**Kick-off: enclosed two-station camera alignment laminator**

Makers of display modules want to bond optical film to cover glass in small batches, without a full production line. We will build them an enclosed machine with one place for film and one for glass. It finds both by camera, brings them into register and joins them.

**Work.** Sheets measure 400 x 225, 476 x 268, 531 x 299 and 598 x 336 mm; the glass is 3 mm thick. The glass place is rated for 10 kg and the film place for 1 kg. Both sheets are loaded by hand from the front with their bonding faces up, and nothing may touch those faces afterwards. As loaded, the two can be 4 mm and 1.5° out of register. The bond must be within 0.2 mm at the marks. It has to close from one edge to the other so that no air is trapped, with at least 0.7 N per mm of sheet width at the closing front.

**Duty.** 300 sheets a day, with no more than 40 s of machine time each.

**Site.** A clean room. Peeling the liners leaves film and glass charged, and they then attract dust. The machine has 3.0 x 1.7 m of floor under a 2.5 m ceiling, and the goods lift takes 1,300 kg. Supply is 220 V single phase at 3.5 kW, and air at 5 bar. The customer's monitor has a VESA 100 mount.

**People.** Setters change sheet size by hand and will push on the camera supports with up to 200 N. Two-hand controls follow ISO 13851, and safety distances ISO 13855.

**Making.** We expect 30 machines a year, in the middle of the price range: registration matters more than the last saving. We are a machine-building shop with milling, welding and sheet metal. This volume won't pay for a die or mould for any piece.

---

## Two faces up, one must come down

Both sheets arrive bonding face up, so one has to turn over without being touched on that face. Film is the lighter, so the film turns. It must be held from behind by suction, and whatever holds it must let the closing pressure through.

| Choice | Rejected | Why it loses | Chosen |
|---|---|---|---|
| Turning the film | Folding its carrier over like a book, about a hinge between the stations | A 70 kg carrier 457 mm off its hinge needs 70 x 9.81 x 0.457 = 314 N m, and its far edge swings up to 1,690 mm, through the cameras | A suction box that turns about its own middle; the table then runs 915 mm under it |
| Film face | Perforated plate | It cannot yield locally to close a gap | Stretched mesh with a roller behind it |
| Alignment | Stacked slides on one central bearing | 490 N at the glass edge, 168 mm out, tips it with 82 N m | Four pivots at ±200 mm, outside that edge |
| Camera support | Enclosure frame | Every push on the enclosure reaches the cameras | Separate welded portal on the base |

The box's lower corner swings on a 378 mm radius. With the axis at its loading height of 840 mm the corner would reach 462 mm, below the deck at 470. The box therefore rises 120 mm before it turns. The same lift leaves 117 mm between mesh and glass while the table runs in.

## Holding film upside down

The mesh leaves a 590 x 328 mm window open, which the largest film laps by 4 mm all round. Masking film closes what a smaller sheet leaves bare. The smallest film opens 392 x 217 mm, so 1 kg needs 9.81 / 0.085 = 115 Pa. Film laid 4 mm and 1.5° out takes up to 4 + 299 sin 1.5° = 11.8 mm of lap, so the window and the masks must close in to give 15 mm, which leaves 3 mm to seal; 1 kg then needs 9.81 / (0.370 x 0.195) = 136 Pa. I plan on 150 Pa from a side-channel blower, an estimate that depends on leakage. At 2.5 N/mm of tension the mesh then sags 0.00015 x 644² / (8 x 2.5) = 3.1 mm. The roller rests 8 mm behind it.

Halfway round, the film stands on edge and only friction holds it. With the wider lap, 150 Pa presses it on with 10.8 N, so 1 kg needs a friction of 0.91. Film on mesh doesn't give that: it needs an edge stop.

Two 25 mm cylinders press the roller: 2 x 491 mm² x 0.5 MPa = 490 N. Pushing the mesh down 1 mm near the glass edge takes about 14 N of that. The rest gives 0.78 N/mm over the 610 mm roller.

At the end of its sweep the roller puts 490 x 0.25 = 122 N m on the box. The turnover brake holds 1.5 x 40 x 2 = 120 N m, and the belt drive is limited to 80. A 12 mm pin, 280 mm from the axis, therefore locks the box and takes 440 N.

## What each axis must pull

| Axis | Need | Available |
|---|---|---|
| Transfer | About 100 kg at 1 m/s²: 100 N plus friction | 750 W, 25 x 10 screw: 2.39 x 2π / 0.010 x 0.9 = 1,350 N |
| Alignment, three driven corners | The sweep's 290 N, on the one depth drive | 200 W, 12 x 4 screw: 900 N |
| Lift | About 120 kg: 1,180 N | Limited to 2,500 N by its belts and stops |
| Turnover | 70 kg box, its centre of mass about 54 mm off the axis: 37 N m, plus acceleration | Limited to 70 N m |
| Sweep | 11 kg with its rails upright: 108 N | 400 W through 5:1: 290 N |

Lift, turnover and sweep have brakes, because gravity can move them. The overhung box loads each lift block with about 0.9 kN, against a 26.5 kN rating. Two 25 mm thick arms carry the box; each bends about 0.01 mm under half the roller force.

Correcting 4 mm and 1.5° moves a corner slide 4 + 200 sin 1.5° = 9.2 mm. The drives have 12 mm each way.

## Keeping four cameras and two stations in one frame

Two marks fix a sheet, so two sheets need four cameras. Each lens sets from 150 to 310 mm from its station's middle, and 190 mm each way in depth. This covers all four sizes.

The decks and the portal stand on 24 pads, milled to one plane after the base is welded. If the portal's two front posts alone take a 200 N push, held square at both ends, each sees 100 x 1.15 / 2 = 58 N m, which is under 20 MPa even at the cable hole, or about 60 at the hole's edge, against 235 for S235.

## Thirty a year, no dies

| Pieces | Material | Process and what it asks |
|---|---|---|
| Base, portal | S235 | Sawn tube and laser-cut plate, welded, powder coated; seats milled after welding |
| Decks | S235, 15 mm | Laser cut from ground plate, drilled and tapped |
| Panels, hoods, control boxes | DC01, 1.5 and 2 mm | Laser cut, bent where needed; inside radius equals thickness |
| Floor pans, backplate | DX51D | Laser cut from galvanised sheet; the backplate is also bent |
| Enclosure frame, camera beams | 6063-T6 profile | Sawn, drilled, tapped in the cores |
| Panes | Acrylic, 5 mm | Laser cut, held in slots by rubber channel |
| Table, stage, lift, arms, box | 6061-T6 | Milled from plate; the box's front and rear walls anodised black |
| Trunnions, shafts, roller core | C45 | Turned, blackened |
| Roller sleeve | NBR | Cut from tube, bonded, ground |

Servos, screws, rails, bearings, belts, gearboxes, blower, optics and switchgear are bought.

## Getting services into a turning box

Both trunnions are hollow. Suction enters at the left through a swivel elbow. Cables and two air tubes enter at the right through a plate that turns with the box; a free loop outside the arm takes the half turn. A small chain feeds the roller carriage, and a larger one the table.

Two hoods blow ionised air over the stations. The blower exhausts through an H13 filter.

## Building and servicing it

The order is: weld and mill the base; fit controls, transfer, stage and table; lower in the lift; hang the finished box; add air, hoods, portal and cameras; then close the enclosure and panels. The arms are set until the mesh is parallel to the table, then reamed and dowelled. The mesh comes off with its two tension rollers once four caps are released.

## Check against the brief

| Target | Verdict |
|---|---|
| Four sheet sizes | Glass: met, stops, suction rings and cameras cover each. Film: to be tested once its lap is widened, since it laps its window by only 4 mm and leaks if it is laid further out |
| 10 kg glass, 1 kg film | Table: met, about 1.1 kN with its top and the roller, against 8.35 kN at a single pivot. Film: **missed**, it slides halfway round without an edge stop; hanging, to be tested, 115 Pa needed, 136 with the wider lap, against an estimated 150 |
| 4 mm and 1.5° | Alignment: met, 9.2 of 12 mm. Film's lap: **missed**, 4 mm where 15 is needed |
| Bonding faces untouched | Met: suction and roller act on the film's back, and the stops on the glass's edges |
| Closed from one edge, no air | One 500 mm sweep passes the deepest sheet, 336 mm; trapped air to be tested |
| 0.2 mm at the marks | To be tested, after an error sum over cameras, turn, lift and transfer |
| 0.7 N/mm | To be tested: 0.78 on average, but only with the full 5 bar at the cylinders |
| 40 s, 300 a day | About 22 s at full speed, without the door; door, ramps, measuring and cable life to be tested |
| 3.0 x 1.7 x 2.5 m | Met without the door: about 2.64 x 1.51 x 2.25, with air unit, switch handle and signal tower. To be checked with the door, open and shut, and the controls outside it: 0.19 m of depth is left |
| 1,300 kg | Estimated at 1,000 to 1,150 without the door; to be weighed with it |
| 3.5 kW, 5 bar | Air to be tested: 0.7 N/mm takes 4.5 bar at the cylinders, which leaves 0.5 for losses; if they take more, the cylinders must grow. Power to be measured: blower 750 W, 24 V loads 384 W, largest motor 750 W, before losses |
| VESA 100 | Met: 100 x 100 mm, M4 |
| Clean room, static | To be tested, once the buyer names the room's class; the hoods' fans need filters, and the cabinet fans finer ones than G3 |
| 200 N push | Likely missed: the posts see about 60 MPa at most, but 200 N at a hanger's end, 340 mm below its clamp, asks 2.3 kN of friction from each of two M6 screws, which give about 1.5. They must stand further apart than 30 mm |
| ISO 13851 | Type III C relay fitted; to be verified as installed. Buttons: **missed**, at 790 mm height and unshrouded, a hip can hold one down. They need shrouds, and 550 to 600 mm between them, not 1,095 |
| ISO 13855 | **Missed** |
| No dies or moulds | Met: all made pieces are cut, bent, welded or machined |
| Mid price | Not costed; due before release |

The left start button is 156 mm from the turning box. An unshrouded button needs 250 mm before stopping time is even added. I put it within easy reach of the work; it must move before release. The open front also leaves a second person unguarded. An interlocked door must shut it and stay locked until the axes stand still, with the start buttons, emergency stops and touch panel outside; its opening and closing adds to the machine time. The model that follows doesn't yet have this door, the wider film lap, the edge stop, the moved and shrouded buttons or the wider-set hanger screws, and all five hold up its release.

Three other weak spots remain:

- No camera sees the film after it turns, so registration relies on the axes repeating, and on a mesh that sags while it is measured.
- Table suction acts only at 1.5 mm holes. At 0.6 bar the smallest glass gets 16 x 1.77 x 0.06 = 1.7 N, so weight and friction do most of the holding. If the glass creeps under the sweep, the table's face needs suction grooves.
- Beside the glass, the roller can drop to the table and would then climb a 3 mm edge. Pressing must start over the glass, and this needs proving.

design.py (build123d, millimetres) builds the pieces and their assembly, and ends with product, the parts list, where each made piece names the folder of its shop programs. Its other words: bodies: what moves as one, the first standing still; joins: how the copies of a body hold; joints: a tree, each at 0 in the pose drawn; loops: pins that close a linkage; couples: gears, screws, belts and cables; cables: drawn only; order: each copy with the way it comes from, and how far; show: about six seconds of the product at work; carries: the load of its use; yearly: how many are made in a year; spec: the ratings, loads, sizes and flows of such a product; drives: what moves each axis; tools: tool points with their payload; tolerances: datums, sizes and fits that matter, by piece. Part 1 of 6:

FILE: design.py
"""Enclosed two-station camera alignment laminator.

Film lies on the mesh of a suction box (left), glass on a vacuum table (right), and four cameras locate both.
The box lifts and turns over, the table aligns and runs under it, and a roller behind the mesh lays the film down.
X runs to the right from the middle, Y to the rear from the front face, Z up from the floor.
"""

import math
from collections import defaultdict, namedtuple
from contextlib import contextmanager
from functools import cache

from build123d import *


# ------------------------------------------------------------------ Sizes

WIDTH, ROOF, SILL, CLEARANCE = 2550, 1970, 720, 100
DEPTH = 1500
SHEET, THICK_SHEET, STRAP, SLIP_FIT, JOURNAL_FIT = 1.5, 2, 4, 0.04, 0.01
LEAD_IN, END_FLOAT = 0.5, 1  # ball bearings are k5 on their shafts and H7 in their seats, with a wave washer at one end

# Welded base
TUBE, TUBE_WALL, TUBE_R = 50, 4, 5
BASE_X, BASE_YS = (WIDTH - TUBE) / 2, (TUBE / 2, DEPTH - TUBE / 2)
PAN_Z = CLEARANCE + TUBE
OPENING_W, OPENING_D, OPENING_H = (WIDTH - 3 * TUBE) / 2, DEPTH - 2 * TUBE, SILL - TUBE - PAN_Z
OPENING_X, OPENING_Z = (OPENING_W + TUBE) / 2, PAN_Z + OPENING_H / 2
FLOOR_TUBE_XS = (300, 950)
PAN_W, PAN_D = 1222, 1396
CROSS_W, CROSS_H, BEARER_TOP = 40, 80, 443
PAD_L, PAD_T, PAD_WIDTHS = 40, 12, {"Deck pad": 28, "Portal pad": 38}
PAD_TOP = BEARER_TOP + PAD_T
BEARER_L = WIDTH / 2 - TUBE - CROSS_W / 2
TRANSFER_BEARERS, LIFT_BEARERS, HOOD_BEARER = (260, 840), (965, 1305), 1200
PANEL_GAP, PANEL_SCREW_IN, TAB, TAB_T = 2, 14, 40, 10
VENT_L, VENT_W, VENT_PITCH, VENT_ROW, VENT_COUNT, VENT_ROWS, VENT_Z = 85, 10, 115, 49, 10, 5, 277
CASTOR_XS, FOOT_OFFSET, CASTOR_Y = (-1075, -78, 1075), 122, 72
CASTOR_TURNS = (180, -90, -90)
CASTOR_PLATE_L, CASTOR_PLATE_W, CASTOR_PLATE_T = 230, 120, 10
CASTOR_H, CASTOR_TRAIL, WHEEL_D, WHEEL_W, CASTOR_HOLES = CLEARANCE - CASTOR_PLATE_T, 34, 75, 44, 72
FOOT_D, FOOT_LIFT, FOOT_H = 90, 28, 120  # raised for moving; screwed down for work
DECK_T = 15
DECK_Z = PAD_TOP + DECK_T
TRANSFER_PADS = [(x, y) for x in (-580, -330, -80, 240, 560, 900) for y in TRANSFER_BEARERS]
LIFT_PADS = [(x, y) for x in (-1010, -780, -440, -60) for y in LIFT_BEARERS]

# Enclosure of 40 mm profile with slot 8
PROFILE, SLOT_W, SLOT_LIP, SLOT_ROOM, SLOT_SHOULDER, SLOT_DEPTH, SLOT_FLOOR, CORE_D = 40, 8.2, 4.3, 20, 8.2, 12.5, 11, 6.8
POST_X, POST_YS = (WIDTH - PROFILE) / 2, (PROFILE / 2, DEPTH - PROFILE / 2)
SPAN_X, SPAN_Y = WIDTH - 2 * PROFILE, DEPTH - 2 * PROFILE
HEADER_Z = 1620
HEADER_H, BAY_Z = ROOF - PROFILE - HEADER_Z, SILL + 2 * PROFILE
BAY_H = HEADER_Z - 2 * PROFILE - BAY_Z
RAIL_CORE_ZS = [z + PROFILE / 2 for z in (SILL, SILL + PROFILE, HEADER_Z - 2 * PROFILE, HEADER_Z - PROFILE, ROOF - PROFILE)]
MULLION_X = 618
MULLION_XS = (-MULLION_X, -PROFILE, PROFILE, MULLION_X)
INNER_BAY, OUTER_BAY = MULLION_X - 3 * PROFILE, SPAN_X / 2 - MULLION_X - PROFILE
PANE_T, PANE_LAP, LIP_SQUEEZE, KEY_HOLE_D = 5, 9, 0.5, 7
PANES = {  # the opening's width and height, and the thickness
    "Side pane": (SPAN_Y, BAY_H, PANE_T), "Side header pane": (SPAN_Y, HEADER_H, PANE_T), "Rear inner pane": (INNER_BAY, BAY_H, PANE_T),
    "Rear outer pane": (OUTER_BAY, BAY_H, PANE_T), "Rear header pane": (SPAN_X, HEADER_H, PANE_T), "Header face": (SPAN_X, HEADER_H, SHEET),
}
ROOF_LIP = 30
TOWER_X, TOWER_Y, TOWER_D, TOWER_STEM, TOWER_BASE, TOWER_TIER = -1208, 64, 50, 110, 36, 43

# Camera portal
PORTAL, PORTAL_WALL, PORTAL_R, GUSSET, GUSSET_T = 40, 3, 4, 30, 10
PORTAL_XS, PORTAL_YS, PORTAL_RAIL_Z, PORTAL_TOP = (-1090, 1135), (110, 1040), 1160, 1685
PORTAL_FOOT_L, PORTAL_POST_L = 1135, PORTAL_TOP - PAD_TOP - 2 * PORTAL
PORTAL_PADS = [(x, y) for x, rear in zip(PORTAL_XS, (LIFT_BEARERS[0], HOOD_BEARER)) for y in (TRANSFER_BEARERS[0], rear)]
CHANNEL_W, CHANNEL_H, CHANNEL_YS = 70, 40, (125, 1025)
DUCT, DUCT_L, DUCT_Z, DUCT_PITCH = 40, 1100, 1070, 25

# Camera heads: hanger's x, side of the camera, side of the beam, underside of the light, tip of the lens
HEADS = ((-605, 1, 1, 1350, 1463), (25, -1, -1, 1350, 1463), (330, 1, -1, 1200, 1387), (808, -1, -1, 1190, 1357))
BEAM_L, BEAM_Y, BEAM_Z = 980, 575, PORTAL_TOP - PROFILE / 2
LENS_REACH, DEPTH_SETTING, SETTING_SLOT = (150, 310), 190, 6.6  # a lens from its station's middle, across and in depth
SLIDE_L, SLIDE_H, SLIDE_T, SLIDE_SCREW_Y, HANGER_SCREWS = 310, 50, 12, 90, 30
HANGER = 40
HANGERS = {  # length, and the ends of the slots for the height clamp and for the camera mount
    "Camera hanger": (380, (165, 355), (60, 148)),
    "Short camera hanger": (230, (115, 200), (60, 98)),  # over the box: at its lowest the light clears the turning corner by 7
}
LENS_X, LENS_D, LENS_L, CAMERA, CAMERA_L, MOUNT_T = 66, 34, 85, 29, 30, 15
LIGHT_W, LIGHT_D, LIGHT_H, LIGHT_DROP, LIGHT_BRACKET_T = 116, 90, 80, 55, 20

# Touch panel, monitor and buttons
CONSOLE_X, CONSOLE_Y, CONSOLE_Z, CONSOLE_W, CONSOLE_H, CONSOLE_D = -1030, 15, 1457, 270, 234, 68
TOUCH_W, TOUCH_H, TOUCH_UP, KEY_DOWN = 204, 146, 24, 82
TOUCH_CUT_W, TOUCH_CUT_H = 192, 138  # cut-out of a 7 inch panel
CONDUIT_X, CONDUIT_Y, CONDUIT_Z, GLAND_HOLE = -1106, 52, 1150, 20.5
GROMMET_HOLE, CONDUIT_EXIT_Z, LEAD_HOLE, LEAD_Y, LEAD_Z = 24, 560, 12, 59, 30
YOKE_H, YOKE_W, YOKE_REACH, YOKE_PIVOT_Y = 150, 36, 47, 31
MONITOR_W, MONITOR_H, MONITOR_T, MONITOR_Y, MONITOR_Z = 568, 324, 45, 1260, 1500
VESA = 100  # VESA 100 x 100, M4
MONITOR_FOOT = 178
BUTTON_BOX_W, STOP_BOX_W, BUTTON_BOX_D, BUTTON_BOX_H = 214, 80, 75, 70
BUTTON_BOX_XS, STOP_BOX_X, BUTTON_PITCH = (-63, 1032), 139, 67
BUTTON_HOLE = 22.3  # IEC 60947-5-1

# Ionising hoods
HOOD_W, HOOD_H, HOOD_KNEE, HOOD_SLOPE, HOOD_Y = 840, 160, 68, 70, 1130
HOOD_D = 170
HOODS = ((-320, 1000), (560, 800))
OUTLET_X, OUTLET_Z, OUTLET_W, OUTLET_H = 207, 31, 330, 26
ROCKER_XS, ROCKER_Z, ROCKER_W, ROCKER_H = (-352, -302), 55, 28, 10
INTAKE_L, INTAKE_W, INTAKE_UP, INTAKE_PITCH = 150, 5, 88, 11
PIVOT_Y, PIVOT_Z, EAR_DROP, EAR_FOOT, EAR_W, EAR_SCREWS = 70, 66, 10, 110, 40, (60, 95)
RISER_L, RISER_T, RISER_IN = 140, 20, 115

# Stations
STATION_Y = 550
BOX_X, TABLE_X, AXIS_Z, TABLE_Z = -335, 580, 840, 760
TRANSFER = TABLE_X - BOX_X
LIFT, SWEEP, PRESS, ALIGN, ALIGN_STOP = 120, 500, 15, 12, 14
WORK_SIZES = ((400, 225), (476, 268), (531, 299), (598, 336))  # 18, 21.5, 24 and 27 inch

# Catalogue units
Guide = namedtuple("Guide", "w h waist screw screw_l sink top gap block_w block_l steel_l holes")
GUIDE_25 = Guide(23, 22, 16.6, 6, 25, 9, 40, 5.5, 48, 84, 58, 35)
GUIDE_15 = Guide(15, 15, 11, 4, 16, 5.3, 28, 4.3, 34, 61.4, 39.4, 26)
RAIL_PITCH = 60
Servo = namedtuple("Servo", "frame length pilot circle screw shaft shaft_l")
SERVO_200, SERVO_400_BRAKE = (Servo(60, length, 50, 70, 5, 14, 30) for length in (90, 145))
SERVO_750, SERVO_750_BRAKE = (Servo(80, length, 70, 90, 6, 19, 40) for length in (125, 160))
SERVO_FLANGE = 8
BallScrew = namedtuple("BallScrew", "d lead thread nut_d nut_l flange_d flange_t flats circle screw journal journal_l end end_l")
TRANSFER_SCREW = BallScrew(25, 10, 1060, 40, 85, 62, 12, 48, 51, 6, 20, 64, 17, 25)
LIFT_SCREW = BallScrew(20, 5, 290, 36, 51, 58, 10, 44, 47, 6, 15, 40, 12, 52)
STAGE_SCREW = BallScrew(12, 4, 80, 24, 40, 40, 10, 30, 32, 4, 10, 36, 8, 15)
Support = namedtuple("Support", "square flange_t body_d length circle screw")
FK20, FK15, FK10 = Support(68, 22, 57, 52, 70, 6), Support(52, 15, 40, 32, 50, 5), Support(42, 10, 34, 27, 42, 4)
BEARING_6001, BEARING_6004, BEARING_6010 = (12, 28, 8), (20, 42, 12), (50, 80, 16)
Stand = namedtuple("Stand", "w axis foot_l foot_h screw bearing_t motor_t coupling")
TRANSFER_STAND, STAGE_STAND = Stand(86, 43, 26, 20, 8, 20, 15, 44), Stand(64, 36, 20, 15, 5, 15, 12, 34)
SLIT, INPUT_HUB, INPUT_SCREW_Z, CLAMP_RING_D, CLAMP_RING_X = 1.5, 36, 14, 40, 41
SHAFT_GAP, BUFFER_D, BUFFER_L, STOP_POST_L, SENSOR, SENSOR_L = 2, 20, 15, 35, 18, 36
CLIPS = {"Loom clip": (30, 40), "Floor clip": (20, 12)}  # the opening's width and height
STOP_FLATS, SENSOR_GAP, DATUM_PIN_D, DATUM_PIN_UP = 17, 2, 6, 4
RIVET_NUTS = {3: (5, 6), 4: (6, 8), 5: (7, 10), 6: (9, 12)}  # hole, and length as set
Key = namedtuple("Key", "w h length in_shaft in_hub z")  # DIN 6885 A; z from the middle of the pulley's track
KEYS = {"Lift motor pulley": Key(6, 6, 20, 3.5, 2.8, 5), "Lift screw pulley": Key(4, 4, 16, 2.5, 1.8, 0), "Turnover pinion": Key(6, 6, 32, 3.5, 2.8, 4),
        "Turnover pulley": Key(8, 7, 32, 4, 3.3, 5)}  # a small key, for the hollow trunnion: 42 MPa on its flank at 80 N m
TENSIONER_D, TENSIONER_W, TENSIONER_FOOT, TENSIONER_THROW, TENSIONER_ALONG, SPACER_D = 52, 22, 6, 8, 92, 20

# Transfer axis
TRANSFER_DECK_X, TRANSFER_DECK_L, TRANSFER_DECK_W = 150, 1580, 670
TRANSFER_RAIL_L, TRANSFER_RAIL_Y, TRANSFER_BLOCK_X = 1440, 260, 190
TRANSFER_NUT, NUT_BRACKET_T = 45, 30
RUNNER_L, RUNNER_H, SADDLE_L, SADDLE_W, SADDLE_T = 500, 50, 560, 590, 20
SADDLE_CABLE_XY = (-45, 0)
SADDLE_Z = DECK_Z + GUIDE_25.top + RUNNER_H
STOP_BLOCK_W, STOP_BLOCK_H, STOP_BLOCK_T, OVERTRAVEL = 30, 70, 30, 5
LIMIT_SWITCH_X, HOME_SWITCH_IN = TRANSFER_BLOCK_X + 30, 40  # a limit switch trips 1 past its station, before the buffer
CHAIN_D, CHAIN_UP, CHAIN_BACK, CHAIN_YS = 40, 45, 100, (STATION_Y + 205, STATION_Y + 100)

# Alignment stage and vacuum table
CORNER, STAGE_PLATE_T, PIVOT_PLATE = 200, 12, 72
STAGE_RAIL_L = 150  # a block has 44 each way; with all three drives on their stops, the idle slides need 43
CROSS_PLATE_W, PRONG_REACH, PRONG_W, PRONG_GAP, PRONG_SCREWS = 52, 70, 92, 28, 76
STAGE_NUT, STAGE_BRACKET_H, STAGE_BRACKET_T, STAGE_STOP_Y = 32, 38, 20, 64
RING_BORE, RING_SPLIT, RING_D, RING_T, RING_INNER_CIRCLE, RING_OUTER_CIRCLE = 20, 41.5, 70, 12, 28, 57
BOSS_D, BOSS_H, BOSS_SPIGOT = 36, 8, 4
STAGE_Z = SADDLE_Z + SADDLE_T
RING_Z = 2 * (GUIDE_15.top + STAGE_PLATE_T)
STAGE_TOP_Z, STAGE_TOP, STAGE_TOP_T, STAGE_WINDOW = STAGE_Z + RING_Z + RING_T + BOSS_H, 620, 15, 280
TABLE_W, TABLE_D, TABLE_T, BACKING_T = 720, 700, 10, 15
PILLAR_D, PILLAR_XY, PILLAR_L = 30, 265, TABLE_Z - TABLE_T - BACKING_T - STAGE_TOP_Z - STAGE_TOP_T
SUCTION_D, SUCTION_PITCH, CHANNEL, CHANNEL_R, CHANNEL_DEPTH = 1.5, 55, 16, 12, 3
ZONES = ((330, 110), (440, 220), (550, 330))  # rings of suction holes, each with its own channel and valve
SEALS = {"Inner zone seal": (385, 165), "Middle zone seal": (495, 275), "Cord seal": (620, 490)}
SEAL_R, SEAL_CORD, SEAL_GROOVE, SEAL_DEPTH = 20, 4, 5.4, 3.1
FIELD_SCREW_PITCH, FIELD_SCREW_Y = 165, 94  # on the land outside the inner cord
ZONE_VALVE_XY, ZONE_VALVE_PITCH, LAY_PIN_D, LAY_PIN_L, LAY_PIN_DEPTH = (170, -325), 30, 4, 8, 7

# Lift
LIFT_DECK_XS, LIFT_DECK_YS = (-1065, 70), (940, 1330)
COLUMN_Y, COLUMN_W, COLUMN_H, COLUMN_T, COLUMN_CAP_T, COLUMN_CAP_YS = 1150, 800, 485, 20, 15, (1115, 1250)
RIB_FOOT, RIB_TOP, RIB_X = 110, 70, 280
LIFT_RAIL_X, LIFT_RAIL_L, LIFT_RAIL_Z, LIFT_BLOCK_ZS = 330, 420, 740, (585, 785)
CARRIAGE_W, CARRIAGE_T, CARRIAGE_ZS = 840, 20, (525, 920)
CARRIAGE_Y = COLUMN_Y - GUIDE_25.top
LIFT_SCREW_X, LIFT_SCREW_Y, LIFT_NUT_Z, LIFT_MOTOR_PLATE_T = 209, 1040, 590, 10
LIFT_BELT_ZS = (424, 404)
ARM_T, ARM_NOSE, ARM_TOP, ARM_CHIN, ARM_HEEL = 25, 80, 110, 100, 180
ARM_L, ARM_SCREW_ZS, ARM_DOWEL_ZS = CARRIAGE_Y - STATION_Y, (65, 20, -30, -80, -125, -165), (42, -145)
DOG_R, DOG_DROP, TURN_STOP_L, TURN_STOP_H, TURN_STOP_T = 220, 50, 60, 40, 22
SPACERS = {name: PAD_TOP - z - TENSIONER_W / 2 - TENSIONER_FOOT for name, z in zip(("Short spacer", "Long spacer"), LIFT_BELT_ZS)}
LOCK_R, LOCK_PIN_D, LOCK_PIN_L, LOCK_GUIDE_D, LOCK_GUIDE_IN, LOCK_SOCKET_D = 280, 12, 40, 22, 5, 18
ENTRY_D, ENTRY_T, LOOM_OUT, LOOM_Z = 70, 10, 24, 640
ENTRY_WAYS, ENTRY_WAY_CIRCLE = (7, 6, 4, 4, 6, 6, 4), 21  # motor, encoder, two switches, two air tubes, reed switches

# Toothed belt drives: pitch, width, depth of the pitch line, thickness of the back
Belt = namedtuple("Belt", "pitch width line back")
HTD_5M, HTD_8M = Belt(5, 15, 0.6, 1.5), Belt(8, 20, 0.7, 2.5)
SMALL_5M, LARGE_5M, SMALL_8M, LARGE_8M = 24, 48, 32, 64
PULLEY_FLANGE, PULLEY_PLAY, PULLEY_HUB = 2.25, 0.5, 10
TURN_CENTRES, TURN_BELT_OUT, TURN_GEAR_D, TURN_GEAR_L, TURN_GEAR_PILOT, TURN_GEAR_CIRCLE = 455, 67, 90, 120, 60, 75
# A tensioner at mid throw bends its belt in by "bend"; from end to end its throw takes up 10 mm of a lift belt and 7 of the turnover belt
BeltDrive = namedtuple("BeltDrive", "belt small large centres bend")
LIFT_DRIVE, TURN_DRIVE = BeltDrive(HTD_5M, SMALL_5M, LARGE_5M, LIFT_SCREW_X, 32), BeltDrive(HTD_8M, SMALL_8M, LARGE_8M, TURN_CENTRES, 30)
GUARD_L, GUARD_W, GUARD_BACK, GUARD_POSTS = 606, 190, 207, ((77, -35), (77, 35), (-281, -60), (-281, 60))

# Suction box, about its turnover axis
BOX_W, BOX_D, SIDE_T, SIDE_TOP, SIDE_R, WALL_T = 790, 700, 15, 75, 30, 10
BOX_BOTTOM, BOX_FLOOR_T, CLEAT, CLEAT_H = -135, 8, 25, 58
BOX_IN = BOX_W - 2 * SIDE_T
RIM_Z, RIM_T, WINDOW_W, WINDOW_D = 27, 15, 648, 590
MESH_W, MESH_Z, MESH_T, TENSION_D, TENSION_Y, TENSION_JOURNAL = 670, 80, 0.5, 36, 322, 20
MESH_OPEN_W, MESH_OPEN_D = 590, 328  # all that lets air through; the largest film laps it by 4
TENSION_Z, RIM_TOP = MESH_Z - MESH_T - TENSION_D / 2, RIM_Z + RIM_T
TENSION_BLOCK_T, TENSION_BLOCK_W, TENSION_BLOCK_H, MESH_BAR_W, MESH_BAR_L = 27, 50, 36, 10, 606
TENSION_END, TENSION_FLATS, TENSION_FLAT_L, TENSION_FLAT_R, TENSION_SPLIT = 43, 17, 14, 6, 1
TENSION_CAP_TOP = RIM_TOP + TENSION_BLOCK_H - TENSION_Z
MESH_GROOVE_W, MESH_GROOVE_FLOOR, MESH_STRIP_W, MESH_STRIP_T = 10, 12, 8, 3
TRUNNION_D, TRUNNION_T, TRUNNION_CIRCLE, TRUNNION_BORE, TRUNNION_SHOULDER, TRUNNION_END = 105, 12, 82, 34.5, 58, 48
SWIVEL_THREAD, SWIVEL_PITCH, SWIVEL_DEPTH = 36, 1.5, 12
TRUNNION_GAP, TRUNNION_SPIGOT, TRUNNION_LENGTHS = (CARRIAGE_W - BOX_W) / 2, 5, (102, 52)
SWEEP_RAIL_L, SWEEP_RAIL_Z, SHAFT_Y, SHAFT_Z, SHAFT_D, SWEEP_BELT_X = 580, -92, 305, -99, 18, 315
IDLER_D, IDLER_L, SWEEP_BUFFER_X, SWEEP_SWITCH_Y = 25, 588, 262, 265
SWEEP_GEAR, SWEEP_GEAR_L = 60, 105
BEAM_TOP, SWEEP_BEAM_L, SWEEP_BEAM_W, SWEEP_BEAM_T, END_BRACKET_T, END_BRACKET_W, END_BRACKET_H = -52, 708, 70, 15, 12, 60, 46
CLAMP_W, CLAMP_T, CLAMP_SCREWS, JAW_L, JAW_T, JAW_PITCH = 36, 12, 24, 25, 6, 27
CYLINDER_X, CYLINDER, CYLINDER_L, CYLINDER_HOLES, ROD_OUT = 270, 39.5, 54, 26, 6
GUIDE_X, GUIDE_ROD_D, GUIDE_ROD_L, BUSH_D, BUSH_L = 220, 12, 90, 21, 30
CRADLE_Z, CRADLE_L, CRADLE_W, CRADLE_T = BEAM_TOP + CYLINDER_L + ROD_OUT, 644, 50, 12
ROLLER_D, ROLLER_L, ROLLER_CORE, ROLLER_UP, ROLLER_BLOCK_T, ROLLER_BLOCK_H = 50, 610, 38, 26.5, 15, 44
ROLLER_CROWN = 0.05  # on the radius; the core bows by 0.07 at the full 490 N
# The roller meets glass 1 mm beyond the mesh after this much of its stroke; beam, cradle and rubber then give 0.8
PRESS_WORK = MESH_Z - MESH_T + 1 - (CRADLE_Z + CRADLE_T + ROLLER_UP + ROLLER_D / 2)
BOX_CHAIN_D, BOX_CHAIN_UP, BOX_CHAIN_XS, CHAIN_END_T, TOW_ARM_OUT, TOW_WAY_Y = 16, 13, (230, 150), 16, 31, 20
CHAIN_GUIDE_L, CHAIN_GUIDE_H, CHAIN_GUIDE_XS, BOX_LOOM_Z, FLOOR_LOOM_Y = 574, 28, (138, 256, 280), -10, 314

# Controls and air
BACKPLATE_X, BACKPLATE_W, BACKPLATE_H, BACKPLATE_LID = 625, 1100, 514, 40
BACKPLATE_Y, PAN_TOP = HOOD_BEARER + TUBE / 2, PAN_Z + THICK_SHEET
DRIVE_W, DRIVE_H, DRIVE_D, DRIVE_X, DRIVE_PITCH, DRIVE_Z, DRIVE_PLUGS = 55, 150, 150, 140, 75, 285, (26, 70)
DIN_Z, DIN_L, PANEL_DUCT_Z = 550, 1040, 460
DIN_W, DIN_H = 35, 7.5  # EN 60715 top-hat rail
DIN_UNITS = {  # width, height, depth, terminals in a row, places along the rail
    "Leakage breaker": (54, 90, 75, 2, (1110,)), "Energy meter": (36, 90, 68, 2, (1055,)), "Branch breaker": (36, 85, 75, 2, (1005, 965, 925)),
    "Contactor": (45, 80, 90, 4, (875, 825)), "Power supply": (63, 125, 114, 4, (760, 685, 610)),
    "Safety relay": (23, 100, 114, 4, (558,)), "Two-hand relay": (23, 100, 114, 4, (531,)),
    "PLC": (150, 90, 83, 14, (440,)), "IO module": (60, 90, 83, 8, (330,)), "Terminal strip": (160, 60, 48, 16, (200,)),
}
FILTER_X, EARTH_X, BOARD_X, BOARD_W, BOARD_H, BOARD_T, STANDOFF_L = 1090, 960, 790, 130, 80, 1.6, 10
BOARD_HOLES = ((-60, -35), (-10, -35), (60, -35), (-60, 35), (8.5, 35), (60, 35))
BOARD_SUPPLY, BOARD_INPUT, BOARD_OUTPUTS = (-50, -34), (0, -34), ((-22, 34), (0, 34), (22, 34), (44, 34))
COMPUTER_X, COMPUTER_Y, COMPUTER_W, COMPUTER_D, COMPUTER_H = 625, 900, 330, 300, 170
BLOWER_X, BLOWER_D, BLOWER_L, BLOWER_H, BLOWER_FEET = -920, 265, 410, 310, (200, 160)
BLOWER_PORTS, BLOWER_PORT_Z, PORT_D, PORT_PITCH, RELIEF_L = 110, 42, 47.8, 2.309, 90  # G 1 1/2
SUCTION_VALVE, SUCTION_VALVE_L, SUCTION_OUTLET = 70, 105, (70, 67)
INVERTER_X, INVERTER_W, INVERTER_H, INVERTER_D = 670, 68, 142, 130
SWITCHGEAR_LEFT = BACKPLATE_X - BACKPLATE_W / 2 - 3
SWITCHGEAR_X, SWITCHGEAR_Y, CABLE_GAP_W, CABLE_GAP_H, TRUNK_Y = WIDTH / 2 - 4, DEPTH - TUBE - 1, 46, 30, 1415
FAN, FAN_T, FAN_HOLES, FAN_YS, FAN_Z = 120, 38, 105, (1160, 1330), 270
ISOLATOR_YZ, MAINS_YZ, AIR_INLET_YZ, INLET_D = (1330, 580), (1400, 500), (1380, 560), 36
AIR_UNIT_YZ, FAN_FILTER_T = (1200, 560), 10
VALVE_X, VALVE_Y, VALVE_W, VALVE_D, VALVE_SHELF, VALVE_COVER_ZS = -945, 1110, 230, 180, 712, (687, 793)

# ------------------------------------------------------------------ Places, screws and joins

UP, DOWN, LEFT, RIGHT, FRONT, BACK = (0, 0, 1), (0, 0, -1), (-1, 0, 0), (1, 0, 0), (0, -1, 0), (0, 1, 0)
BOTH = (-1, 1)
LOW = (Align.CENTER, Align.CENTER, Align.MIN)
PITCH = {3: 0.5, 4: 0.7, 5: 0.8, 6: 1, 8: 1.25, 12: 1.75, 16: 2}
CLEAR = {3: 3.4, 4: 4.5, 5: 5.5, 6: 6.6, 8: 9, "clinch": 6.4, **{f"Rivet nut M{d}": hole for d, (hole, _) in RIVET_NUTS.items()}}
CAP_HEAD = {3: 5.5, 4: 7, 5: 8.5, 6: 10, 8: 13}  # ISO 4762
HEX_KEY = {3: 2.5, 4: 3, 5: 4, 6: 5, 8: 6}
BUTTON_HEAD = {3: 5.7, 4: 7.6, 5: 9.5, 6: 10.5, 8: 14}  # ISO 7380
THIN_WALLED = ("Floor tube", "Hood bearer", "Hood beam", "Sill tube", "Portal duct post", "Left floor pan",
               "Right floor pan", "Backplate", "Hood tray", "Console back", "Button box base", "Stop box base", "Air panel")  # these take rivet nuts

Screw = namedtuple("Screw", "place d length grip sink head")
PLACES, BODIES = defaultdict(list), defaultdict(list, frame=[])
THROUGH, INTO = defaultdict(list), defaultdict(list)  # the screws that pass through each piece, and those that it holds
REAMED = defaultdict(list)  # the dowel pins in each piece
HOLES, THREADS = defaultdict(list), defaultdict(list)  # each piece's hole table, in its own coordinates
ORDER, JOINS, STEPS_OF = [], [], {}
steps, links = [ORDER], ["frame"]


def at(x=0, y=0, z=0, facing=UP, turn=0):
    """A place whose z points the way it faces; on upright faces its y points up."""
    across = {UP: RIGHT, DOWN: RIGHT, FRONT: RIGHT, BACK: LEFT, RIGHT: BACK, LEFT: FRONT}[facing]
    return Plane((x, y, z), x_dir=across, z_dir=facing).location * Rot(0, 0, turn)


def xyz(vector):
    return [round(v, 4) + 0 for v in vector]


def spot(place, x=0, y=0, z=0):
    return xyz((place * Pos(x, y, z)).position)


def heading(place, way=UP):
    return xyz((place * Pos(*way)).position - place.position)


def grid(dx, dy):
    return [(i * dx / 2, j * dy / 2) for i in BOTH for j in BOTH]


def row(pitch, count, y=0):
    return [((i - (count - 1) / 2) * pitch, y) for i in range(count)]


def circle(d, count, start=0):
    turns = [math.radians(start + 360 * i / count) for i in range(count)]
    return [(d / 2 * math.cos(a), d / 2 * math.sin(a)) for a in turns]


def copy_of(name, place, body=None):
    PLACES[name].append(place)
    copy = f"{name}-{len(PLACES[name])}"
    BODIES[body or links[-1]].append(copy)
    return copy


def step(put, way, travel, **how):
    """A step of the assembly: the copies come in straight from one way, unless a path or a way of winding is given."""
    straight = {} if "path" in how or "in_place" in how else {"from": list(way), "travel": travel}
    steps[-1].append({"put": put, **straight, **how})
    STEPS_OF[put[0]] = steps[-1]


def fit(name, *places, way=None, body=None, travel=3000, **how):
    """Copies of a piece; each comes in along its own z unless a way is given."""
    names = [copy_of(name, place, body) for place in places]
    for copy, place in zip(names, places):
        step([copy], way or heading(place), travel, **how)
    return names if len(names) > 1 else names[0]


def fit_unit(place, *parts, way=None, travel=3000, **how):
    """The parts of one bought unit, in one step. A part is a name, or (name, body), or (name, body, offset)."""
    parts = [(part,) if isinstance(part, str) else part for part in parts]
    names = [copy_of(part[0], place * part[2] if part[2:] else place, part[1] if part[1:] else None) for part in parts]
    step(names, way or heading(place), travel, **how)
    return names


def hold_screw(name, screw):
    """A tapped hole for a screw, or in a thin wall a rivet nut, which is set once its piece is welded and coated."""
    if name not in THIN_WALLED:
        INTO[name].append(screw)
        return
    face, size = screw.place * Pos(0, 0, -screw.grip), f"Rivet nut M{screw.d}"
    distances = [(place.position - face.position).length for place in PLACES[name]]
    host, nut = f"{name}-{distances.index(min(distances)) + 1}", copy_of(size, face)
    THROUGH[name].append(Screw(face, size, TUBE_WALL, TUBE_WALL, 0, 0))
    join("crimp", nut, host)  # its neck folds to a collar behind the wall
    welded = {copy for *pair, how in JOINS if how == "weld" for copy in pair}
    before = welded if host in welded else {host}
    last = max(i for i, earlier in enumerate(STEPS_OF[host]) if before & set(earlier.get("put", ())))
    STEPS_OF[host].insert(last + 1, {"put": [nut], "from": heading(face), "travel": 20})


def screws(kind, d, length, face, points, grip, through, into, sink=0, body=None, **how):
    """Screws at points of a face. They pass through pieces that are grip thick in all, their heads sunk by sink."""
    head = (CAP_HEAD if kind == "Cap" else BUTTON_HEAD)[d]
    names = []
    for point in points:
        screw = Screw(face * Pos(*point), d, length, grip, sink, head)
        for piece in [through] if isinstance(through, str) else through:
            THROUGH[piece].append(screw)
        hold_screw(into, screw)
        names.append(copy_of(f"{kind} screw M{d}x{length}", screw.place * Pos(0, 0, -sink), body))
    step(names, heading(face), sink + length + 5, **how)
    return names


def dowels(d, length, face, points, through, into):
    """Dowel pins, their tops on a face, pressed into the reamed holes of a piece."""
    for point in points:
        pin = Screw(face * Pos(*point), d, length, 0, 0, 0)
        for piece in (*through, into):
            REAMED[piece].append(pin)
        join("press", fit(f"Dowel pin {d}x{length}", pin.place * Pos(0, 0, -length), travel=length + 5), f"{into}-1")


def slot_nuts(*faces, body=None):
    """Hammer nuts, dropped into a slot that runs along each face's x and turned a quarter."""
    for face in faces:
        fit("Slot nut", face, body=body, travel=20, turn={"at": spot(face), "axis": heading(face), "angle": 90})


def clinch(sheet, *faces):
    """Self-clinching nuts, pressed into a copy of 2 mm sheet."""
    for face in faces:
        THROUGH[sheet.rpartition("-")[0]].append(Screw(face, "clinch", THICK_SHEET, THICK_SHEET, 0, 0))
        join("press", fit("Clinch nut", face, travel=20), sheet)


def join(how, copy, *others):
    JOINS.extend([copy, other, how] for other in others)


@contextmanager
def link(name):
    """What is fitted inside moves with this body."""
    links.append(name)
    yield
    links.pop()


@contextmanager
def aside(name, way=UP, travel=3000, **how):
    """What is fitted inside is built on the bench, and then put in as one."""
    steps.append([])
    yield
    built = steps.pop()
    steps[-1].append({"group": name, "steps": built})
    step([f"@{name}"], way, travel, **how)


# ------------------------------------------------------------------ Layout, in the order of assembly

# Set screws, studs and the screws of drives and moving links go in with medium threadlocker.

VENT_FACES = [at(s * OPENING_X, y, OPENING_Z, facing) for y, facing in ((0, FRONT), (DEPTH, BACK)) for s in BOTH]
AIR_FACE, MAINS_FACE = at(-WIDTH / 2, DEPTH / 2, OPENING_Z, LEFT), at(WIDTH / 2, DEPTH / 2, OPENING_Z, RIGHT)
BOX = at(BOX_X, STATION_Y, AXIS_Z)
CORNERS = {name: at(TABLE_X, STATION_Y, STAGE_Z, turn=90 * i) * Pos(-CORNER, -CORNER) for i, name in enumerate(("u", "v", "w", "idle"))}
CONSOLE = at(CONSOLE_X, CONSOLE_Y, CONSOLE_Z, FRONT)
VALVE_SHELF_FACE = at(VALVE_X, VALVE_Y + VALVE_D / 2, VALVE_SHELF)
CLAMPS = {}  # for each camera setting, what clamps it and the slotted piece that is squeezed


def base_ring(z, front, rear, side):
    """Four mitred tubes, welded at the corners."""
    ends = [fit(front, at(0, BASE_YS[0], z, RIGHT), way=UP)]
    sides = fit(side, at(-BASE_X, DEPTH / 2, z, FRONT), at(BASE_X, DEPTH / 2, z, BACK), way=UP)
    ends.append(fit(rear, at(0, BASE_YS[1], z, LEFT), way=UP))
    for tube in ends:
        join("weld", tube, *sides)
    return ends, sides


def castor_places():
    """Each castor's seat, and the side on which its levelling foot stands."""
    return [(at(x, y, CASTOR_H), -1 if x == CASTOR_XS[0] else 1, turn) for y in (CASTOR_Y, DEPTH - CASTOR_Y) for x, turn in zip(CASTOR_XS, CASTOR_TURNS)]


def weld_base():
    """All seams are MIG fillets, dressed flush on the outside. The pads are then milled to one plane in one setting."""
    low_ends, low_sides = base_ring(CLEARANCE + TUBE / 2, "Long tube", "Long tube", "Bottom side tube")
    for x in [s * x for s in BOTH for x in FLOOR_TUBE_XS]:
        join("weld", fit("Floor tube", at(x, DEPTH / 2, CLEARANCE + TUBE / 2, BACK), way=UP), *low_ends)
    for i, (seat, side, _) in enumerate(castor_places()):
        join("weld", fit("Castor plate", seat * Rot(0, 0, 90 - 90 * side), way=DOWN), low_ends[i // 3])
    posts, crosses = [], []
    for s in (-1, 0, 1):
        pair = fit("Base post", *[at(s * BASE_X, y, OPENING_Z) for y in BASE_YS])
        crosses.append(fit("Cross tube", at(s * (BEARER_L + CROSS_W), DEPTH / 2, BEARER_TOP - CROSS_H / 2, BACK), way=UP))
        for post, tube in zip(pair, low_ends):
            join("weld", post, tube, crosses[-1])
        posts.append(pair)
    bearers = [("Left bearer", -1, TRANSFER_BEARERS), ("Right bearer", 1, TRANSFER_BEARERS), ("Lift bearer", -1, LIFT_BEARERS), ("Hood bearer", 1, (HOOD_BEARER,))]
    for name, s, ys in bearers:
        for y in ys:
            bearer = fit(name, at(s * (BEARER_L + CROSS_W) / 2, y, BEARER_TOP - TUBE / 2, RIGHT), way=UP)
            join("weld", bearer, crosses[1], crosses[1 + s])
            for pad, points in (("Deck pad", TRANSFER_PADS + LIFT_PADS), ("Portal pad", PORTAL_PADS)):
                for x in [x for x, pad_y in points if pad_y == y and s * x > 0]:
                    join("weld", fit(pad, at(x, y, BEARER_TOP)), bearer)
    hood_x, beam_z = HOODS[1][0], HOODS[1][1] - EAR_DROP - PORTAL / 2
    hood_posts = fit("Hood post", *[at(hood_x + s * 300, HOOD_BEARER, (BEARER_TOP + beam_z - PORTAL / 2) / 2) for s in BOTH])
    beam = fit("Hood beam", at(hood_x, HOOD_BEARER, beam_z, RIGHT), way=UP)
    for post in hood_posts:
        join("weld", post, "Hood bearer-1", beam)
    top_ends, top_sides = base_ring(SILL - TUBE / 2, "Sill tube", "Long tube", "Side top tube")
    for pair in posts:
        for post, tube in zip(pair, top_ends):
            join("weld", post, tube)
    openings = [(face, OPENING_W, low_ends[i // 2], top_ends[i // 2]) for i, face in enumerate(VENT_FACES)]
    openings += [(face, OPENING_D, low_sides[i], top_sides[i]) for i, face in enumerate((AIR_FACE, MAINS_FACE))]
    for face, width, low, top in openings:
        for turn, (i, j) in zip((0, 90, 180, 270), ((-1, -1), (1, -1), (1, 1), (-1, 1))):
            tab = fit("Panel tab", face * at(i * width / 2, j * OPENING_H / 2, -SHEET - TAB_T, turn=turn))
            join("weld", tab, top if j > 0 else low)


def fit_castors():
    for seat, side, turn in castor_places():
        swivel = Rot(0, 0, turn)
        fit_unit(seat, "Castor top", ("Castor fork", None, swivel), ("Castor wheel", None, swivel), way=DOWN)
        screws("Button", 8, 12, seat * at(z=-4, facing=DOWN), grid(CASTOR_HOLES, CASTOR_HOLES), 4, "Castor top", "Castor plate")
        foot = seat * Pos(side * FOOT_OFFSET, 0)
        fit("Levelling foot", foot * Pos(0, 0, FOOT_LIFT - CASTOR_H), way=DOWN)
        fit("Foot nut", foot * Pos(0, 0, CASTOR_PLATE_T))


def on_backplate(x, z, out=0):
    return at(x, BACKPLATE_Y + THICK_SHEET + out, z, BACK)


def fit_controls():
    for s, name in zip(BOTH, ("Left floor pan", "Right floor pan")):
        fit(name, at(s * (PAN_W / 2 + 1), DEPTH / 2, PAN_Z), path=[[0, 0, 60], [s * 1400, 0, 0]])
        screws("Button", 5, 12, at(z=PAN_TOP), [(s * x, y) for x in FLOOR_TUBE_XS for y in (120, 1100)], THICK_SHEET, name, "Floor tube")
    blower = at(BLOWER_X, STATION_Y, PAN_TOP)
    for point in grid(*BLOWER_FEET):
        fit_stud("Rubber mount", blower * Pos(*point), 5, 10, "Left floor pan")
    with aside("blower", path=[[0, 0, 20], [0, -50, 0], [0, 0, 1000]]):
        fit("Blower", blower * Pos(0, 0, BUFFER_L))
        fit("Vacuum relief valve", blower * at(BLOWER_PORTS / 2, BLOWER_L / 2, BUFFER_L + BLOWER_PORT_Z, BACK))
    screws("Cap", 5, 10, blower * Pos(0, 0, BUFFER_L + 4), grid(*BLOWER_FEET), 4, "Blower", "Rubber mount")
    fit("Suction valve", PLACES["Vacuum relief valve"][0] * Pos(0, 0, RELIEF_L), travel=100)
    fit("Exhaust filter", blower * at(-BLOWER_PORTS / 2, BLOWER_L / 2, BUFFER_L + BLOWER_PORT_Z, BACK), travel=100)
    computer = at(COMPUTER_X, COMPUTER_Y, PAN_TOP)
    fit("Vision computer", computer, path=[[0, 0, 20], [0, -1200, 0]])
    screws("Button", 4, 10, computer * Pos(0, 0, 2), grid(COMPUTER_W + 24, COMPUTER_D - 60), 2, "Vision computer", "Right floor pan")
    past_tube = WIDTH / 2 - TUBE - 1 - SWITCHGEAR_X
    with aside("backplate", path=[[0, 45, 0], [past_tube, 0, 0], [0, 0, 1000]]):
        clinch(fit("Backplate", at(BACKPLATE_X, BACKPLATE_Y, PAN_TOP)), *[at(EARTH_X, BACKPLATE_Y, DRIVE_Z + z, FRONT) for z, _ in row(120, 2)])
        for i in range(7):
            drive = on_backplate(DRIVE_X + i * DRIVE_PITCH, DRIVE_Z)
            fit("Servo drive", drive)
            screws("Cap", 4, 12, drive * at(z=4, turn=90), row(DRIVE_H + 14, 2), 4, "Servo drive", "Backplate")
        fit("Blower inverter", on_backplate(INVERTER_X, DRIVE_Z))
        screws("Cap", 4, 12, on_backplate(INVERTER_X, DRIVE_Z) * at(z=4, turn=90), row(INVERTER_H + 14, 2), 4, "Blower inverter", "Backplate")
        fit("Mains filter", on_backplate(FILTER_X, DRIVE_Z))
        screws("Button", 4, 10, on_backplate(FILTER_X, DRIVE_Z, 2), row(84, 2), 2, "Mains filter", "Backplate")
        fit("Earth bar", on_backplate(EARTH_X, DRIVE_Z))
        screws("Cap", 5, 20, on_backplate(EARTH_X, DRIVE_Z, 12) * Rot(0, 0, 90), row(120, 2), 12, "Earth bar", None)
        for point in BOARD_HOLES:
            fit_stud("Board standoff", on_backplate(BOARD_X, DRIVE_Z) * Pos(*point), 3, 6, "Backplate")
        fit("Light board", on_backplate(BOARD_X, DRIVE_Z, STANDOFF_L))
        screws("Cap", 3, 6, on_backplate(BOARD_X, DRIVE_Z, STANDOFF_L + BOARD_T), BOARD_HOLES, BOARD_T, [], "Board standoff")
        fit_duct(on_backplate(BACKPLATE_X, PANEL_DUCT_Z) * Rot(0, 0, 90), "Backplate")
        rail = fit("DIN rail", on_backplate(BACKPLATE_X, DIN_Z))
        screws("Button", 4, 10, on_backplate(BACKPLATE_X, DIN_Z, 1), row(300, 4), 1, "DIN rail", "Backplate")
        for name, (*_, xs) in DIN_UNITS.items():
            for x in xs:
                join("snap", fit(name, on_backplate(x, DIN_Z)), rail)
    screws("Button", 6, 16, on_backplate(BACKPLATE_X, BEARER_TOP - TUBE / 2), row(500, 3), THICK_SHEET, "Backplate", "Hood bearer")
    screws("Button", 4, 10, at(BACKPLATE_X, BACKPLATE_Y - 20, PAN_TOP + THICK_SHEET), row(500, 3), THICK_SHEET, "Backplate", "Right floor pan")
    earth = at(BACKPLATE_X + BACKPLATE_W / 2 + 20, BACKPLATE_Y, BEARER_TOP - TUBE / 2, BACK)
    fit("Earth tag", earth, travel=20)  # on a spot masked from the coat
    screws("Button", 6, 16, earth * Pos(0, 0, 1), [(0, 0)], 1, "Earth tag", "Hood bearer")
    cover = at(SWITCHGEAR_LEFT, BACKPLATE_Y, PAN_TOP)
    fit("Switchgear cover", cover)
    screws("Button", 4, 10, cover * Pos(BACKPLATE_X - SWITCHGEAR_LEFT, 0, BACKPLATE_H + 2 * THICK_SHEET), row(500, 3, BACKPLATE_LID - 16), THICK_SHEET, "Switchgear cover", "Backplate")
    screws("Button", 4, 10, cover * Pos(0, 0, THICK_SHEET), [(14, 70), (14, 140)], THICK_SHEET, "Switchgear cover", "Right floor pan")


def fit_duct(seat, into):
    fit("Wiring duct", seat)
    screws("Button", 4, 10, seat * at(z=2, turn=90), row(300, 3), 2, "Wiring duct", into)


def fit_stud(name, seat, d, length, into, body=None):
    """A bought part with a threaded stud, screwed into a piece."""
    hold_screw(into, Screw(seat, d, length, 0, 0, 0))
    return fit(name, seat, body=body, travel=length + 5)


def fit_guide(name, guide, seat, length, into, blocks, body):
    """A profile rail with its blocks, screwed down in every hole; a block that covers a hole is pushed aside."""
    _, *riders = fit_unit(seat, f"{name} rail", *[(f"{name} block", body, Pos(x, 0)) for x in blocks])
    for hole in row(RAIL_PITCH, (length - 16) // RAIL_PITCH + 1):
        clear = guide.block_l / 2 + 6
        pushed = {rider: heading(seat, (hole[0] - x + math.copysign(clear, x - hole[0]), 0, 0)) for rider, x in zip(riders, blocks) if abs(x - hole[0]) < clear}
        screws("Cap", guide.screw, guide.screw_l, seat * Pos(0, 0, guide.h), [hole], guide.h, f"{name} rail", into, guide.sink, aside=pushed)


def fit_datum_pins(guide, seat, pitch, count, into):
    """The master rail is pushed against a row of pins; its partner is set from it."""
    dowels(DATUM_PIN_D, 12, seat * Pos(0, 0, DATUM_PIN_UP), row(pitch, count, (guide.w + DATUM_PIN_D) / 2), [], into)


def fit_servo(name, servo, flange, into, body):
    _, rotor = fit_unit(flange, f"{name} motor", (f"{name} rotor", body), way=heading(flange, DOWN), travel=servo.shaft_l + 5)
    screws("Cap", servo.screw, 16, flange * at(z=-SERVO_FLANGE, facing=DOWN), circle(servo.circle, 4, 45), SERVO_FLANGE, f"{name} motor", into,
           path=[heading(flange, (0, 0, -servo.length - 10))])
    return rotor


def tighten_hub(hub, place, d, outside, shaft, body):
    """A hub about z, slit along x, is drawn shut on a shaft by a screw across the slit."""
    name = hub.rpartition("-")[0]
    screws("Cap", 4, 12, place * at(d / 2 + 4.5, outside / 2, facing=BACK), [(0, 0)], (outside + SLIT) / 2, name, name, outside / 2 - 4, body)
    join("clamp", hub, shaft)


def fit_geared_servo(name, servo, flange, hub, turn=0):
    rotor = fit_servo(name, servo, flange * Rot(0, 0, turn), f"{name} gearbox", f"{name.lower()} rotor")
    tighten_hub(hub, flange * Pos(0, 0, INPUT_SCREW_Z), servo.shaft, INPUT_HUB, rotor, f"{name.lower()} rotor")


def fit_sensor(seat, into):
    fit("Proximity switch", seat, travel=25)
    screws("Cap", 3, 25, seat * Pos(-8, 0, SENSOR), row(11, 2), SENSOR, "Proximity switch", into)


def fit_ball_screw(name, screw, shoulder, nut_z, spindle, carrier):
    """A ball screw with its nut screwed into the nut bracket."""
    shaft, _ = fit_unit(shoulder, (f"{name} ball screw", spindle), (f"{name} ball nut", carrier, Pos(0, 0, nut_z)))
    fit(f"{name} nut bracket", shoulder * Pos(0, 0, nut_z), body=carrier)
    flange = shoulder * at(z=nut_z - screw.flange_t, facing=DOWN)
    screws("Cap", screw.screw, 20 if screw.flange_t < 12 else 25, flange, circle(screw.circle, 4, 45), screw.flange_t, f"{name} ball nut", f"{name} nut bracket", body=carrier)
    return shaft


def motor_z(screw, servo):
    """The motor's flange, from the ball screw's shoulder."""
    return -(screw.journal_l + screw.end_l + SHAFT_GAP + servo.shaft_l)


def fit_screw_drive(name, screw, support, servo, stand, shoulder, nut_z, spindle, carrier, into):
    """A lying ball screw with its bearings, coupling and motor, built on the bench and screwed down by its stands."""
    flange = shoulder * Pos(0, 0, motor_z(screw, servo))
    stands = [(f"{name} bearing stand", -support.flange_t - stand.bearing_t, stand.bearing_t), (f"{name} motor stand", motor_z(screw, servo), stand.motor_t)]
    outward = heading(shoulder, DOWN)
    with aside(spindle):
        shaft = fit_ball_screw(name, screw, shoulder, nut_z, spindle, carrier)
        with aside(f"{spindle} support", outward):
            fit(stands[0][0], shoulder * Pos(0, 0, stands[0][1]))
            fit_unit(shoulder, f"{name} support bearing", (f"{name} support sleeve", spindle))
            screws("Cap", support.screw, 30 if support is FK20 else 16, shoulder, circle(support.circle, 4, 45), support.flange_t, f"{name} support bearing", stands[0][0], support.screw)
        coupling = fit(f"{name} coupling", shoulder * Pos(0, 0, -screw.journal_l - screw.end_l), way=outward, body=spindle)
        with aside(f"{spindle} motor", outward):
            fit(stands[1][0], flange)
            rotor = fit_servo(name, servo, flange * Rot(0, 0, 90 if servo is SERVO_750 else 0), stands[1][0], spindle)
        for gripped, d, z in ((shaft, screw.end, screw.end_l / 2), (rotor, servo.shaft, -16)):
            tighten_hub(coupling, shoulder * Pos(0, 0, z - screw.journal_l - screw.end_l), d, stand.coupling, gripped, spindle)
        if screw is TRANSFER_SCREW:
            end = shoulder * Pos(0, 0, screw.thread)
            _, inner = fit_unit(end, "Tail bearing outer ring", ("Tail bearing inner ring", spindle))
            join("press", inner, shaft)
            fit("Transfer tail stand", end)
            stands.append(("Transfer tail stand", screw.thread, stand.bearing_t))
    for piece, z, t in stands:
        feet = shoulder * Pos(0, stand.foot_h - stand.axis, z + t / 2) * Rot(-90, 0, 0)
        screws("Cap", stand.screw, stand.foot_h + 10, feet, row(stand.w + stand.foot_l + 4, 2), stand.foot_h, piece, into)


def fit_chain_end(seat, into):
    fit("Cable carrier bracket", seat)
    screws("Cap", 5, 16, seat * Pos(0, 0, 6), row(38, 2), 6, "Cable carrier bracket", into)


def fit_loom_clip(seat, into, name="Loom clip"):
    fit(name, seat, travel=50)
    screws("Button", 4, 10, seat * at(z=3, turn=90), row(CLIPS[name][0] + 18, 2), 3, name, into)

def fit_transfer():
    deck, middle = at(TRANSFER_DECK_X, STATION_Y, PAD_TOP), (BOX_X + TABLE_X) / 2
    fit("Transfer deck", deck)
    screws("Button", 8, 25, at(z=DECK_Z), TRANSFER_PADS, DECK_T, "Transfer deck", "Deck pad")
    fit_datum_pins(GUIDE_25, at(middle, STATION_Y - TRANSFER_RAIL_Y, DECK_Z), 270, 6, "Transfer deck")
    for s in BOTH:
        seat = at(middle, STATION_Y + s * TRANSFER_RAIL_Y, DECK_Z)
        fit_guide("Transfer", GUIDE_25, seat, TRANSFER_RAIL_L, "Transfer deck", [TRANSFER / 2 + i * TRANSFER_BLOCK_X for i in BOTH], "saddle")
    shoulder = at(TABLE_X + NUT_BRACKET_T / 2 + TRANSFER_NUT, STATION_Y, DECK_Z + TRANSFER_STAND.axis, LEFT)
    fit_screw_drive("Transfer", TRANSFER_SCREW, FK20, SERVO_750, TRANSFER_STAND, shoulder, TRANSFER_NUT, "transfer screw", "saddle", "Transfer deck")
    for s, facing in ((-1, RIGHT), (1, LEFT)):
        x = middle + s * ((TRANSFER + RUNNER_L) / 2 + OVERTRAVEL + BUFFER_L + STOP_BLOCK_T)
        block = at(x, STATION_Y + TRANSFER_RAIL_Y, DECK_Z, facing)
        with aside(f"transfer stop {s}"):
            fit("Stop block", block)
            fit_stud("Buffer", block * Pos(0, STOP_BLOCK_H - 14, STOP_BLOCK_T), 6, 10, "Stop block")
        screws("Cap", 6, 25, block * Pos(0, 15, STOP_BLOCK_T / 2) * Rot(-90, 0, 0), row(STOP_BLOCK_W + 24, 2), 15, "Stop block", "Transfer deck")
    for x in (BOX_X - LIMIT_SWITCH_X, TABLE_X + LIMIT_SWITCH_X - HOME_SWITCH_IN, TABLE_X + LIMIT_SWITCH_X):
        fit_sensor(at(x, STATION_Y - TRANSFER_RAIL_Y - GUIDE_25.block_w / 2 - SENSOR_GAP - SENSOR_L / 2, DECK_Z, turn=90), "Transfer deck")
    fit_chain_end(at(middle - CHAIN_BACK, CHAIN_YS[0], DECK_Z), "Transfer deck")
    with link("saddle"):
        runners = [at(TABLE_X, STATION_Y + s * TRANSFER_RAIL_Y, SADDLE_Z - RUNNER_H) for s in BOTH]
        fit("Saddle runner", *runners)
        with aside("saddle plate"):
            fit("Saddle", at(TABLE_X, STATION_Y, SADDLE_Z))
            fit_chain_end(at(TABLE_X - CHAIN_BACK, CHAIN_YS[1], SADDLE_Z, DOWN), "Saddle")
        top = at(TABLE_X, STATION_Y, STAGE_Z)
        for point in grid(2 * TRANSFER_BLOCK_X, 2 * TRANSFER_RAIL_Y):
            screws("Cap", 6, 70, top * Pos(*point), grid(GUIDE_25.holes, GUIDE_25.holes), SADDLE_T + RUNNER_H, ["Saddle", "Saddle runner"], "Transfer block", 7)
        screws("Cap", 8, 25, top * Rot(0, 0, 90), row(72, 2), SADDLE_T, "Saddle", "Transfer nut bracket", 9)


def fit_stage():
    """Four like corners, each with crossed slides and a crossed roller pivot; three are driven, by screws in line with their rails."""
    block_holes = grid(GUIDE_15.holes, GUIDE_15.holes)
    for name, corner in CORNERS.items():
        slide, pivot = f"slide {name}", f"pivot {name}"
        level = corner * Pos(0, 0, GUIDE_15.top + STAGE_PLATE_T)
        with link("saddle"):
            fit_guide("Stage", GUIDE_15, corner, STAGE_RAIL_L, "Saddle", [0], slide)
            if name != "idle":
                for s in BOTH:  # the block's steel reaches the middle of a switch at each end of the range
                    fit_sensor(corner * at(s * (GUIDE_15.steel_l / 2 + ALIGN), GUIDE_15.block_w / 2 + SENSOR_GAP + SENSOR_L / 2, turn=-90), "Saddle")
                for x, y in grid(CROSS_PLATE_W + 2 * ALIGN_STOP + STOP_FLATS, 2 * STAGE_STOP_Y):
                    fit_stud("Stop post", corner * at(x, y, turn=90), 6, 10, "Saddle")
        with link(slide):
            fit("Cross plate", corner * Pos(0, 0, GUIDE_15.top))
            screws("Cap", 4, 12, level, block_holes, STAGE_PLATE_T, "Cross plate", "Stage block", 4.5)
        if name != "idle":
            with link("saddle"):
                shoulder = corner * at(PRONG_REACH + STAGE_BRACKET_T + STAGE_NUT, 0, STAGE_STAND.axis, LEFT)
                fit_screw_drive("Stage", STAGE_SCREW, FK10, SERVO_200, STAGE_STAND, shoulder, STAGE_NUT, f"screw {name}", slide, "Saddle")
            face = level * at(PRONG_REACH + STAGE_BRACKET_T, 0, -STAGE_PLATE_T / 2, RIGHT)
            screws("Cap", 5, 30, face, row(PRONG_SCREWS, 2), STAGE_BRACKET_T, "Stage nut bracket", "Cross plate", body=slide)
        with link(slide):
            fit_guide("Stage", GUIDE_15, level * Rot(0, 0, 90), STAGE_RAIL_L, "Cross plate", [0], pivot)
        with link(pivot):
            ring = corner * Pos(0, 0, RING_Z)
            fit("Pivot plate", ring * Pos(0, 0, -STAGE_PLATE_T))
            screws("Cap", 4, 12, ring, block_holes, STAGE_PLATE_T, "Pivot plate", "Stage block", 4.5)
            fit_unit(ring, "Pivot bearing outer ring", ("Pivot bearing inner ring", "table"))
            screws("Cap", 3, 16, ring * Pos(0, 0, RING_T), circle(RING_OUTER_CIRCLE, 6), RING_T, "Pivot bearing outer ring", "Pivot plate", 3.3)
        fit("Pivot boss", ring * Pos(0, 0, RING_T), body="table")
    with link("table"):
        plate, pillars = at(TABLE_X, STATION_Y, STAGE_TOP_Z), grid(2 * PILLAR_XY, 2 * PILLAR_XY)
        with aside("stage top"):
            fit("Stage top", plate)
            fit("Table pillar", *[plate * Pos(x, y, STAGE_TOP_T) for x, y in pillars])
            screws("Cap", 8, 25, plate * at(facing=DOWN), pillars, STAGE_TOP_T, "Stage top", "Table pillar")
        for corner in CORNERS.values():
            top = corner * Pos(0, 0, STAGE_TOP_Z + STAGE_TOP_T - STAGE_Z)
            screws("Cap", 3, 30, top, circle(RING_INNER_CIRCLE, 6), STAGE_TOP_T + BOSS_H, ["Stage top", "Pivot boss"], "Pivot bearing inner ring")
        face = at(TABLE_X, STATION_Y, TABLE_Z)
        with aside("backing plate"):
            fit("Backing plate", face * Pos(0, 0, -TABLE_T - BACKING_T))
            under = face * Pos(0, 0, -TABLE_T - BACKING_T)
            for _, depth in ZONES:
                fit_stud("Table elbow", under * at(0, -depth / 2, facing=DOWN), 12, 9, "Backing plate")
            valves = under * at(*ZONE_VALVE_XY, facing=DOWN)
            fit("Zone valves", valves)
            screws("Cap", 4, 12, valves * Pos(0, 0, 4), row(4 * ZONE_VALVE_PITCH - 10, 2), 4, "Zone valves", "Backing plate")
        screws("Cap", 8, 20, face * Pos(0, 0, -TABLE_T), pillars, BACKING_T, "Backing plate", "Table pillar", 8.5)
        for seal in SEALS:
            fit(seal, face * Pos(0, 0, -TABLE_T - SEAL_DEPTH))
        fit("Vacuum table", face * Pos(0, 0, -TABLE_T))
        edge = [point for s in BOTH for point in row(220, 4, s * 300) + row(660, 2, s * 100)]
        screws("Cap", 5, 12, face, edge, TABLE_T, "Vacuum table", "Backing plate", 5.5)
        field = [point for s in BOTH for point in row(FIELD_SCREW_PITCH, 3, s * FIELD_SCREW_Y)]
        screws("Cap", 4, 12, face, field, TABLE_T, "Vacuum table", "Backing plate", 4.5)  # they hold the table flat on its cords, in blind holes
        for pin in fit("Lay pin", *[face * Pos(x, y, -LAY_PIN_DEPTH) for x, y in lay_points(*WORK_SIZES[-1])], travel=20):
            join("rests", pin, "Vacuum table-1")


def lay_points(width, depth):
    """The glass is laid against two pins behind it and one at its left, which are plugged into the holes for its size."""
    return [*row(5 * SUCTION_PITCH, 2, (depth + LAY_PIN_D) / 2), (-(width + LAY_PIN_D) / 2, SUCTION_PITCH / 2)]


def fit_pulley(name, place, belt, bore, body, way=None):
    """A pulley whose hub's set screw bears on the shaft; those that hold a weight are keyed as well."""
    if key := KEYS.get(name):
        fit(f"{name} key", place * at(0, key.in_shaft - bore / 2, key.z, FRONT, 90), body=body, travel=15)
    pulley = fit(name, place, body=body, way=way)
    seat = place * at(0, bore / 2 + 6, pulley_width(belt) / 2 + PULLEY_HUB / 2, BACK)
    fit("Set screw M5x6", seat, body=body, travel=12)
    return pulley


def pulley_width(belt):
    return belt.width + PULLEY_PLAY + 2 * PULLEY_FLANGE


def pulley_r(belt, teeth):
    return belt.pitch * teeth / (2 * math.pi) - belt.line


def tensioner_place(drive):
    """The middle of a tensioner's roller, from the small pulley; x runs along the belt."""
    small, large = pulley_r(drive.belt, drive.small), pulley_r(drive.belt, drive.large)
    slant = math.degrees(math.asin((large - small) / drive.centres))
    return Rot(0, 0, slant) * Pos(TENSIONER_ALONG, small + drive.belt.back + TENSIONER_D / 2 - drive.bend)


def fit_tensioner(track, drive, into, spacer=None):
    """An eccentric roller on the back of a belt; track is the small pulley's place, with x to the large one and z away from the plate."""
    foot = track * tensioner_place(drive) * Pos(TENSIONER_THROW, 0, -TENSIONER_W / 2 - TENSIONER_FOOT)
    height, below = TENSIONER_FOOT + TENSIONER_W + 1, SPACERS.get(spacer, 0)
    if spacer:
        fit(spacer, foot * Pos(0, 0, -below))
    fit("Belt tensioner", foot)
    screws("Cap", 8, 5 * round((height + below + 12) / 5), foot * Pos(0, 0, height), [(0, 0)], height + below, ["Belt tensioner", spacer], into)
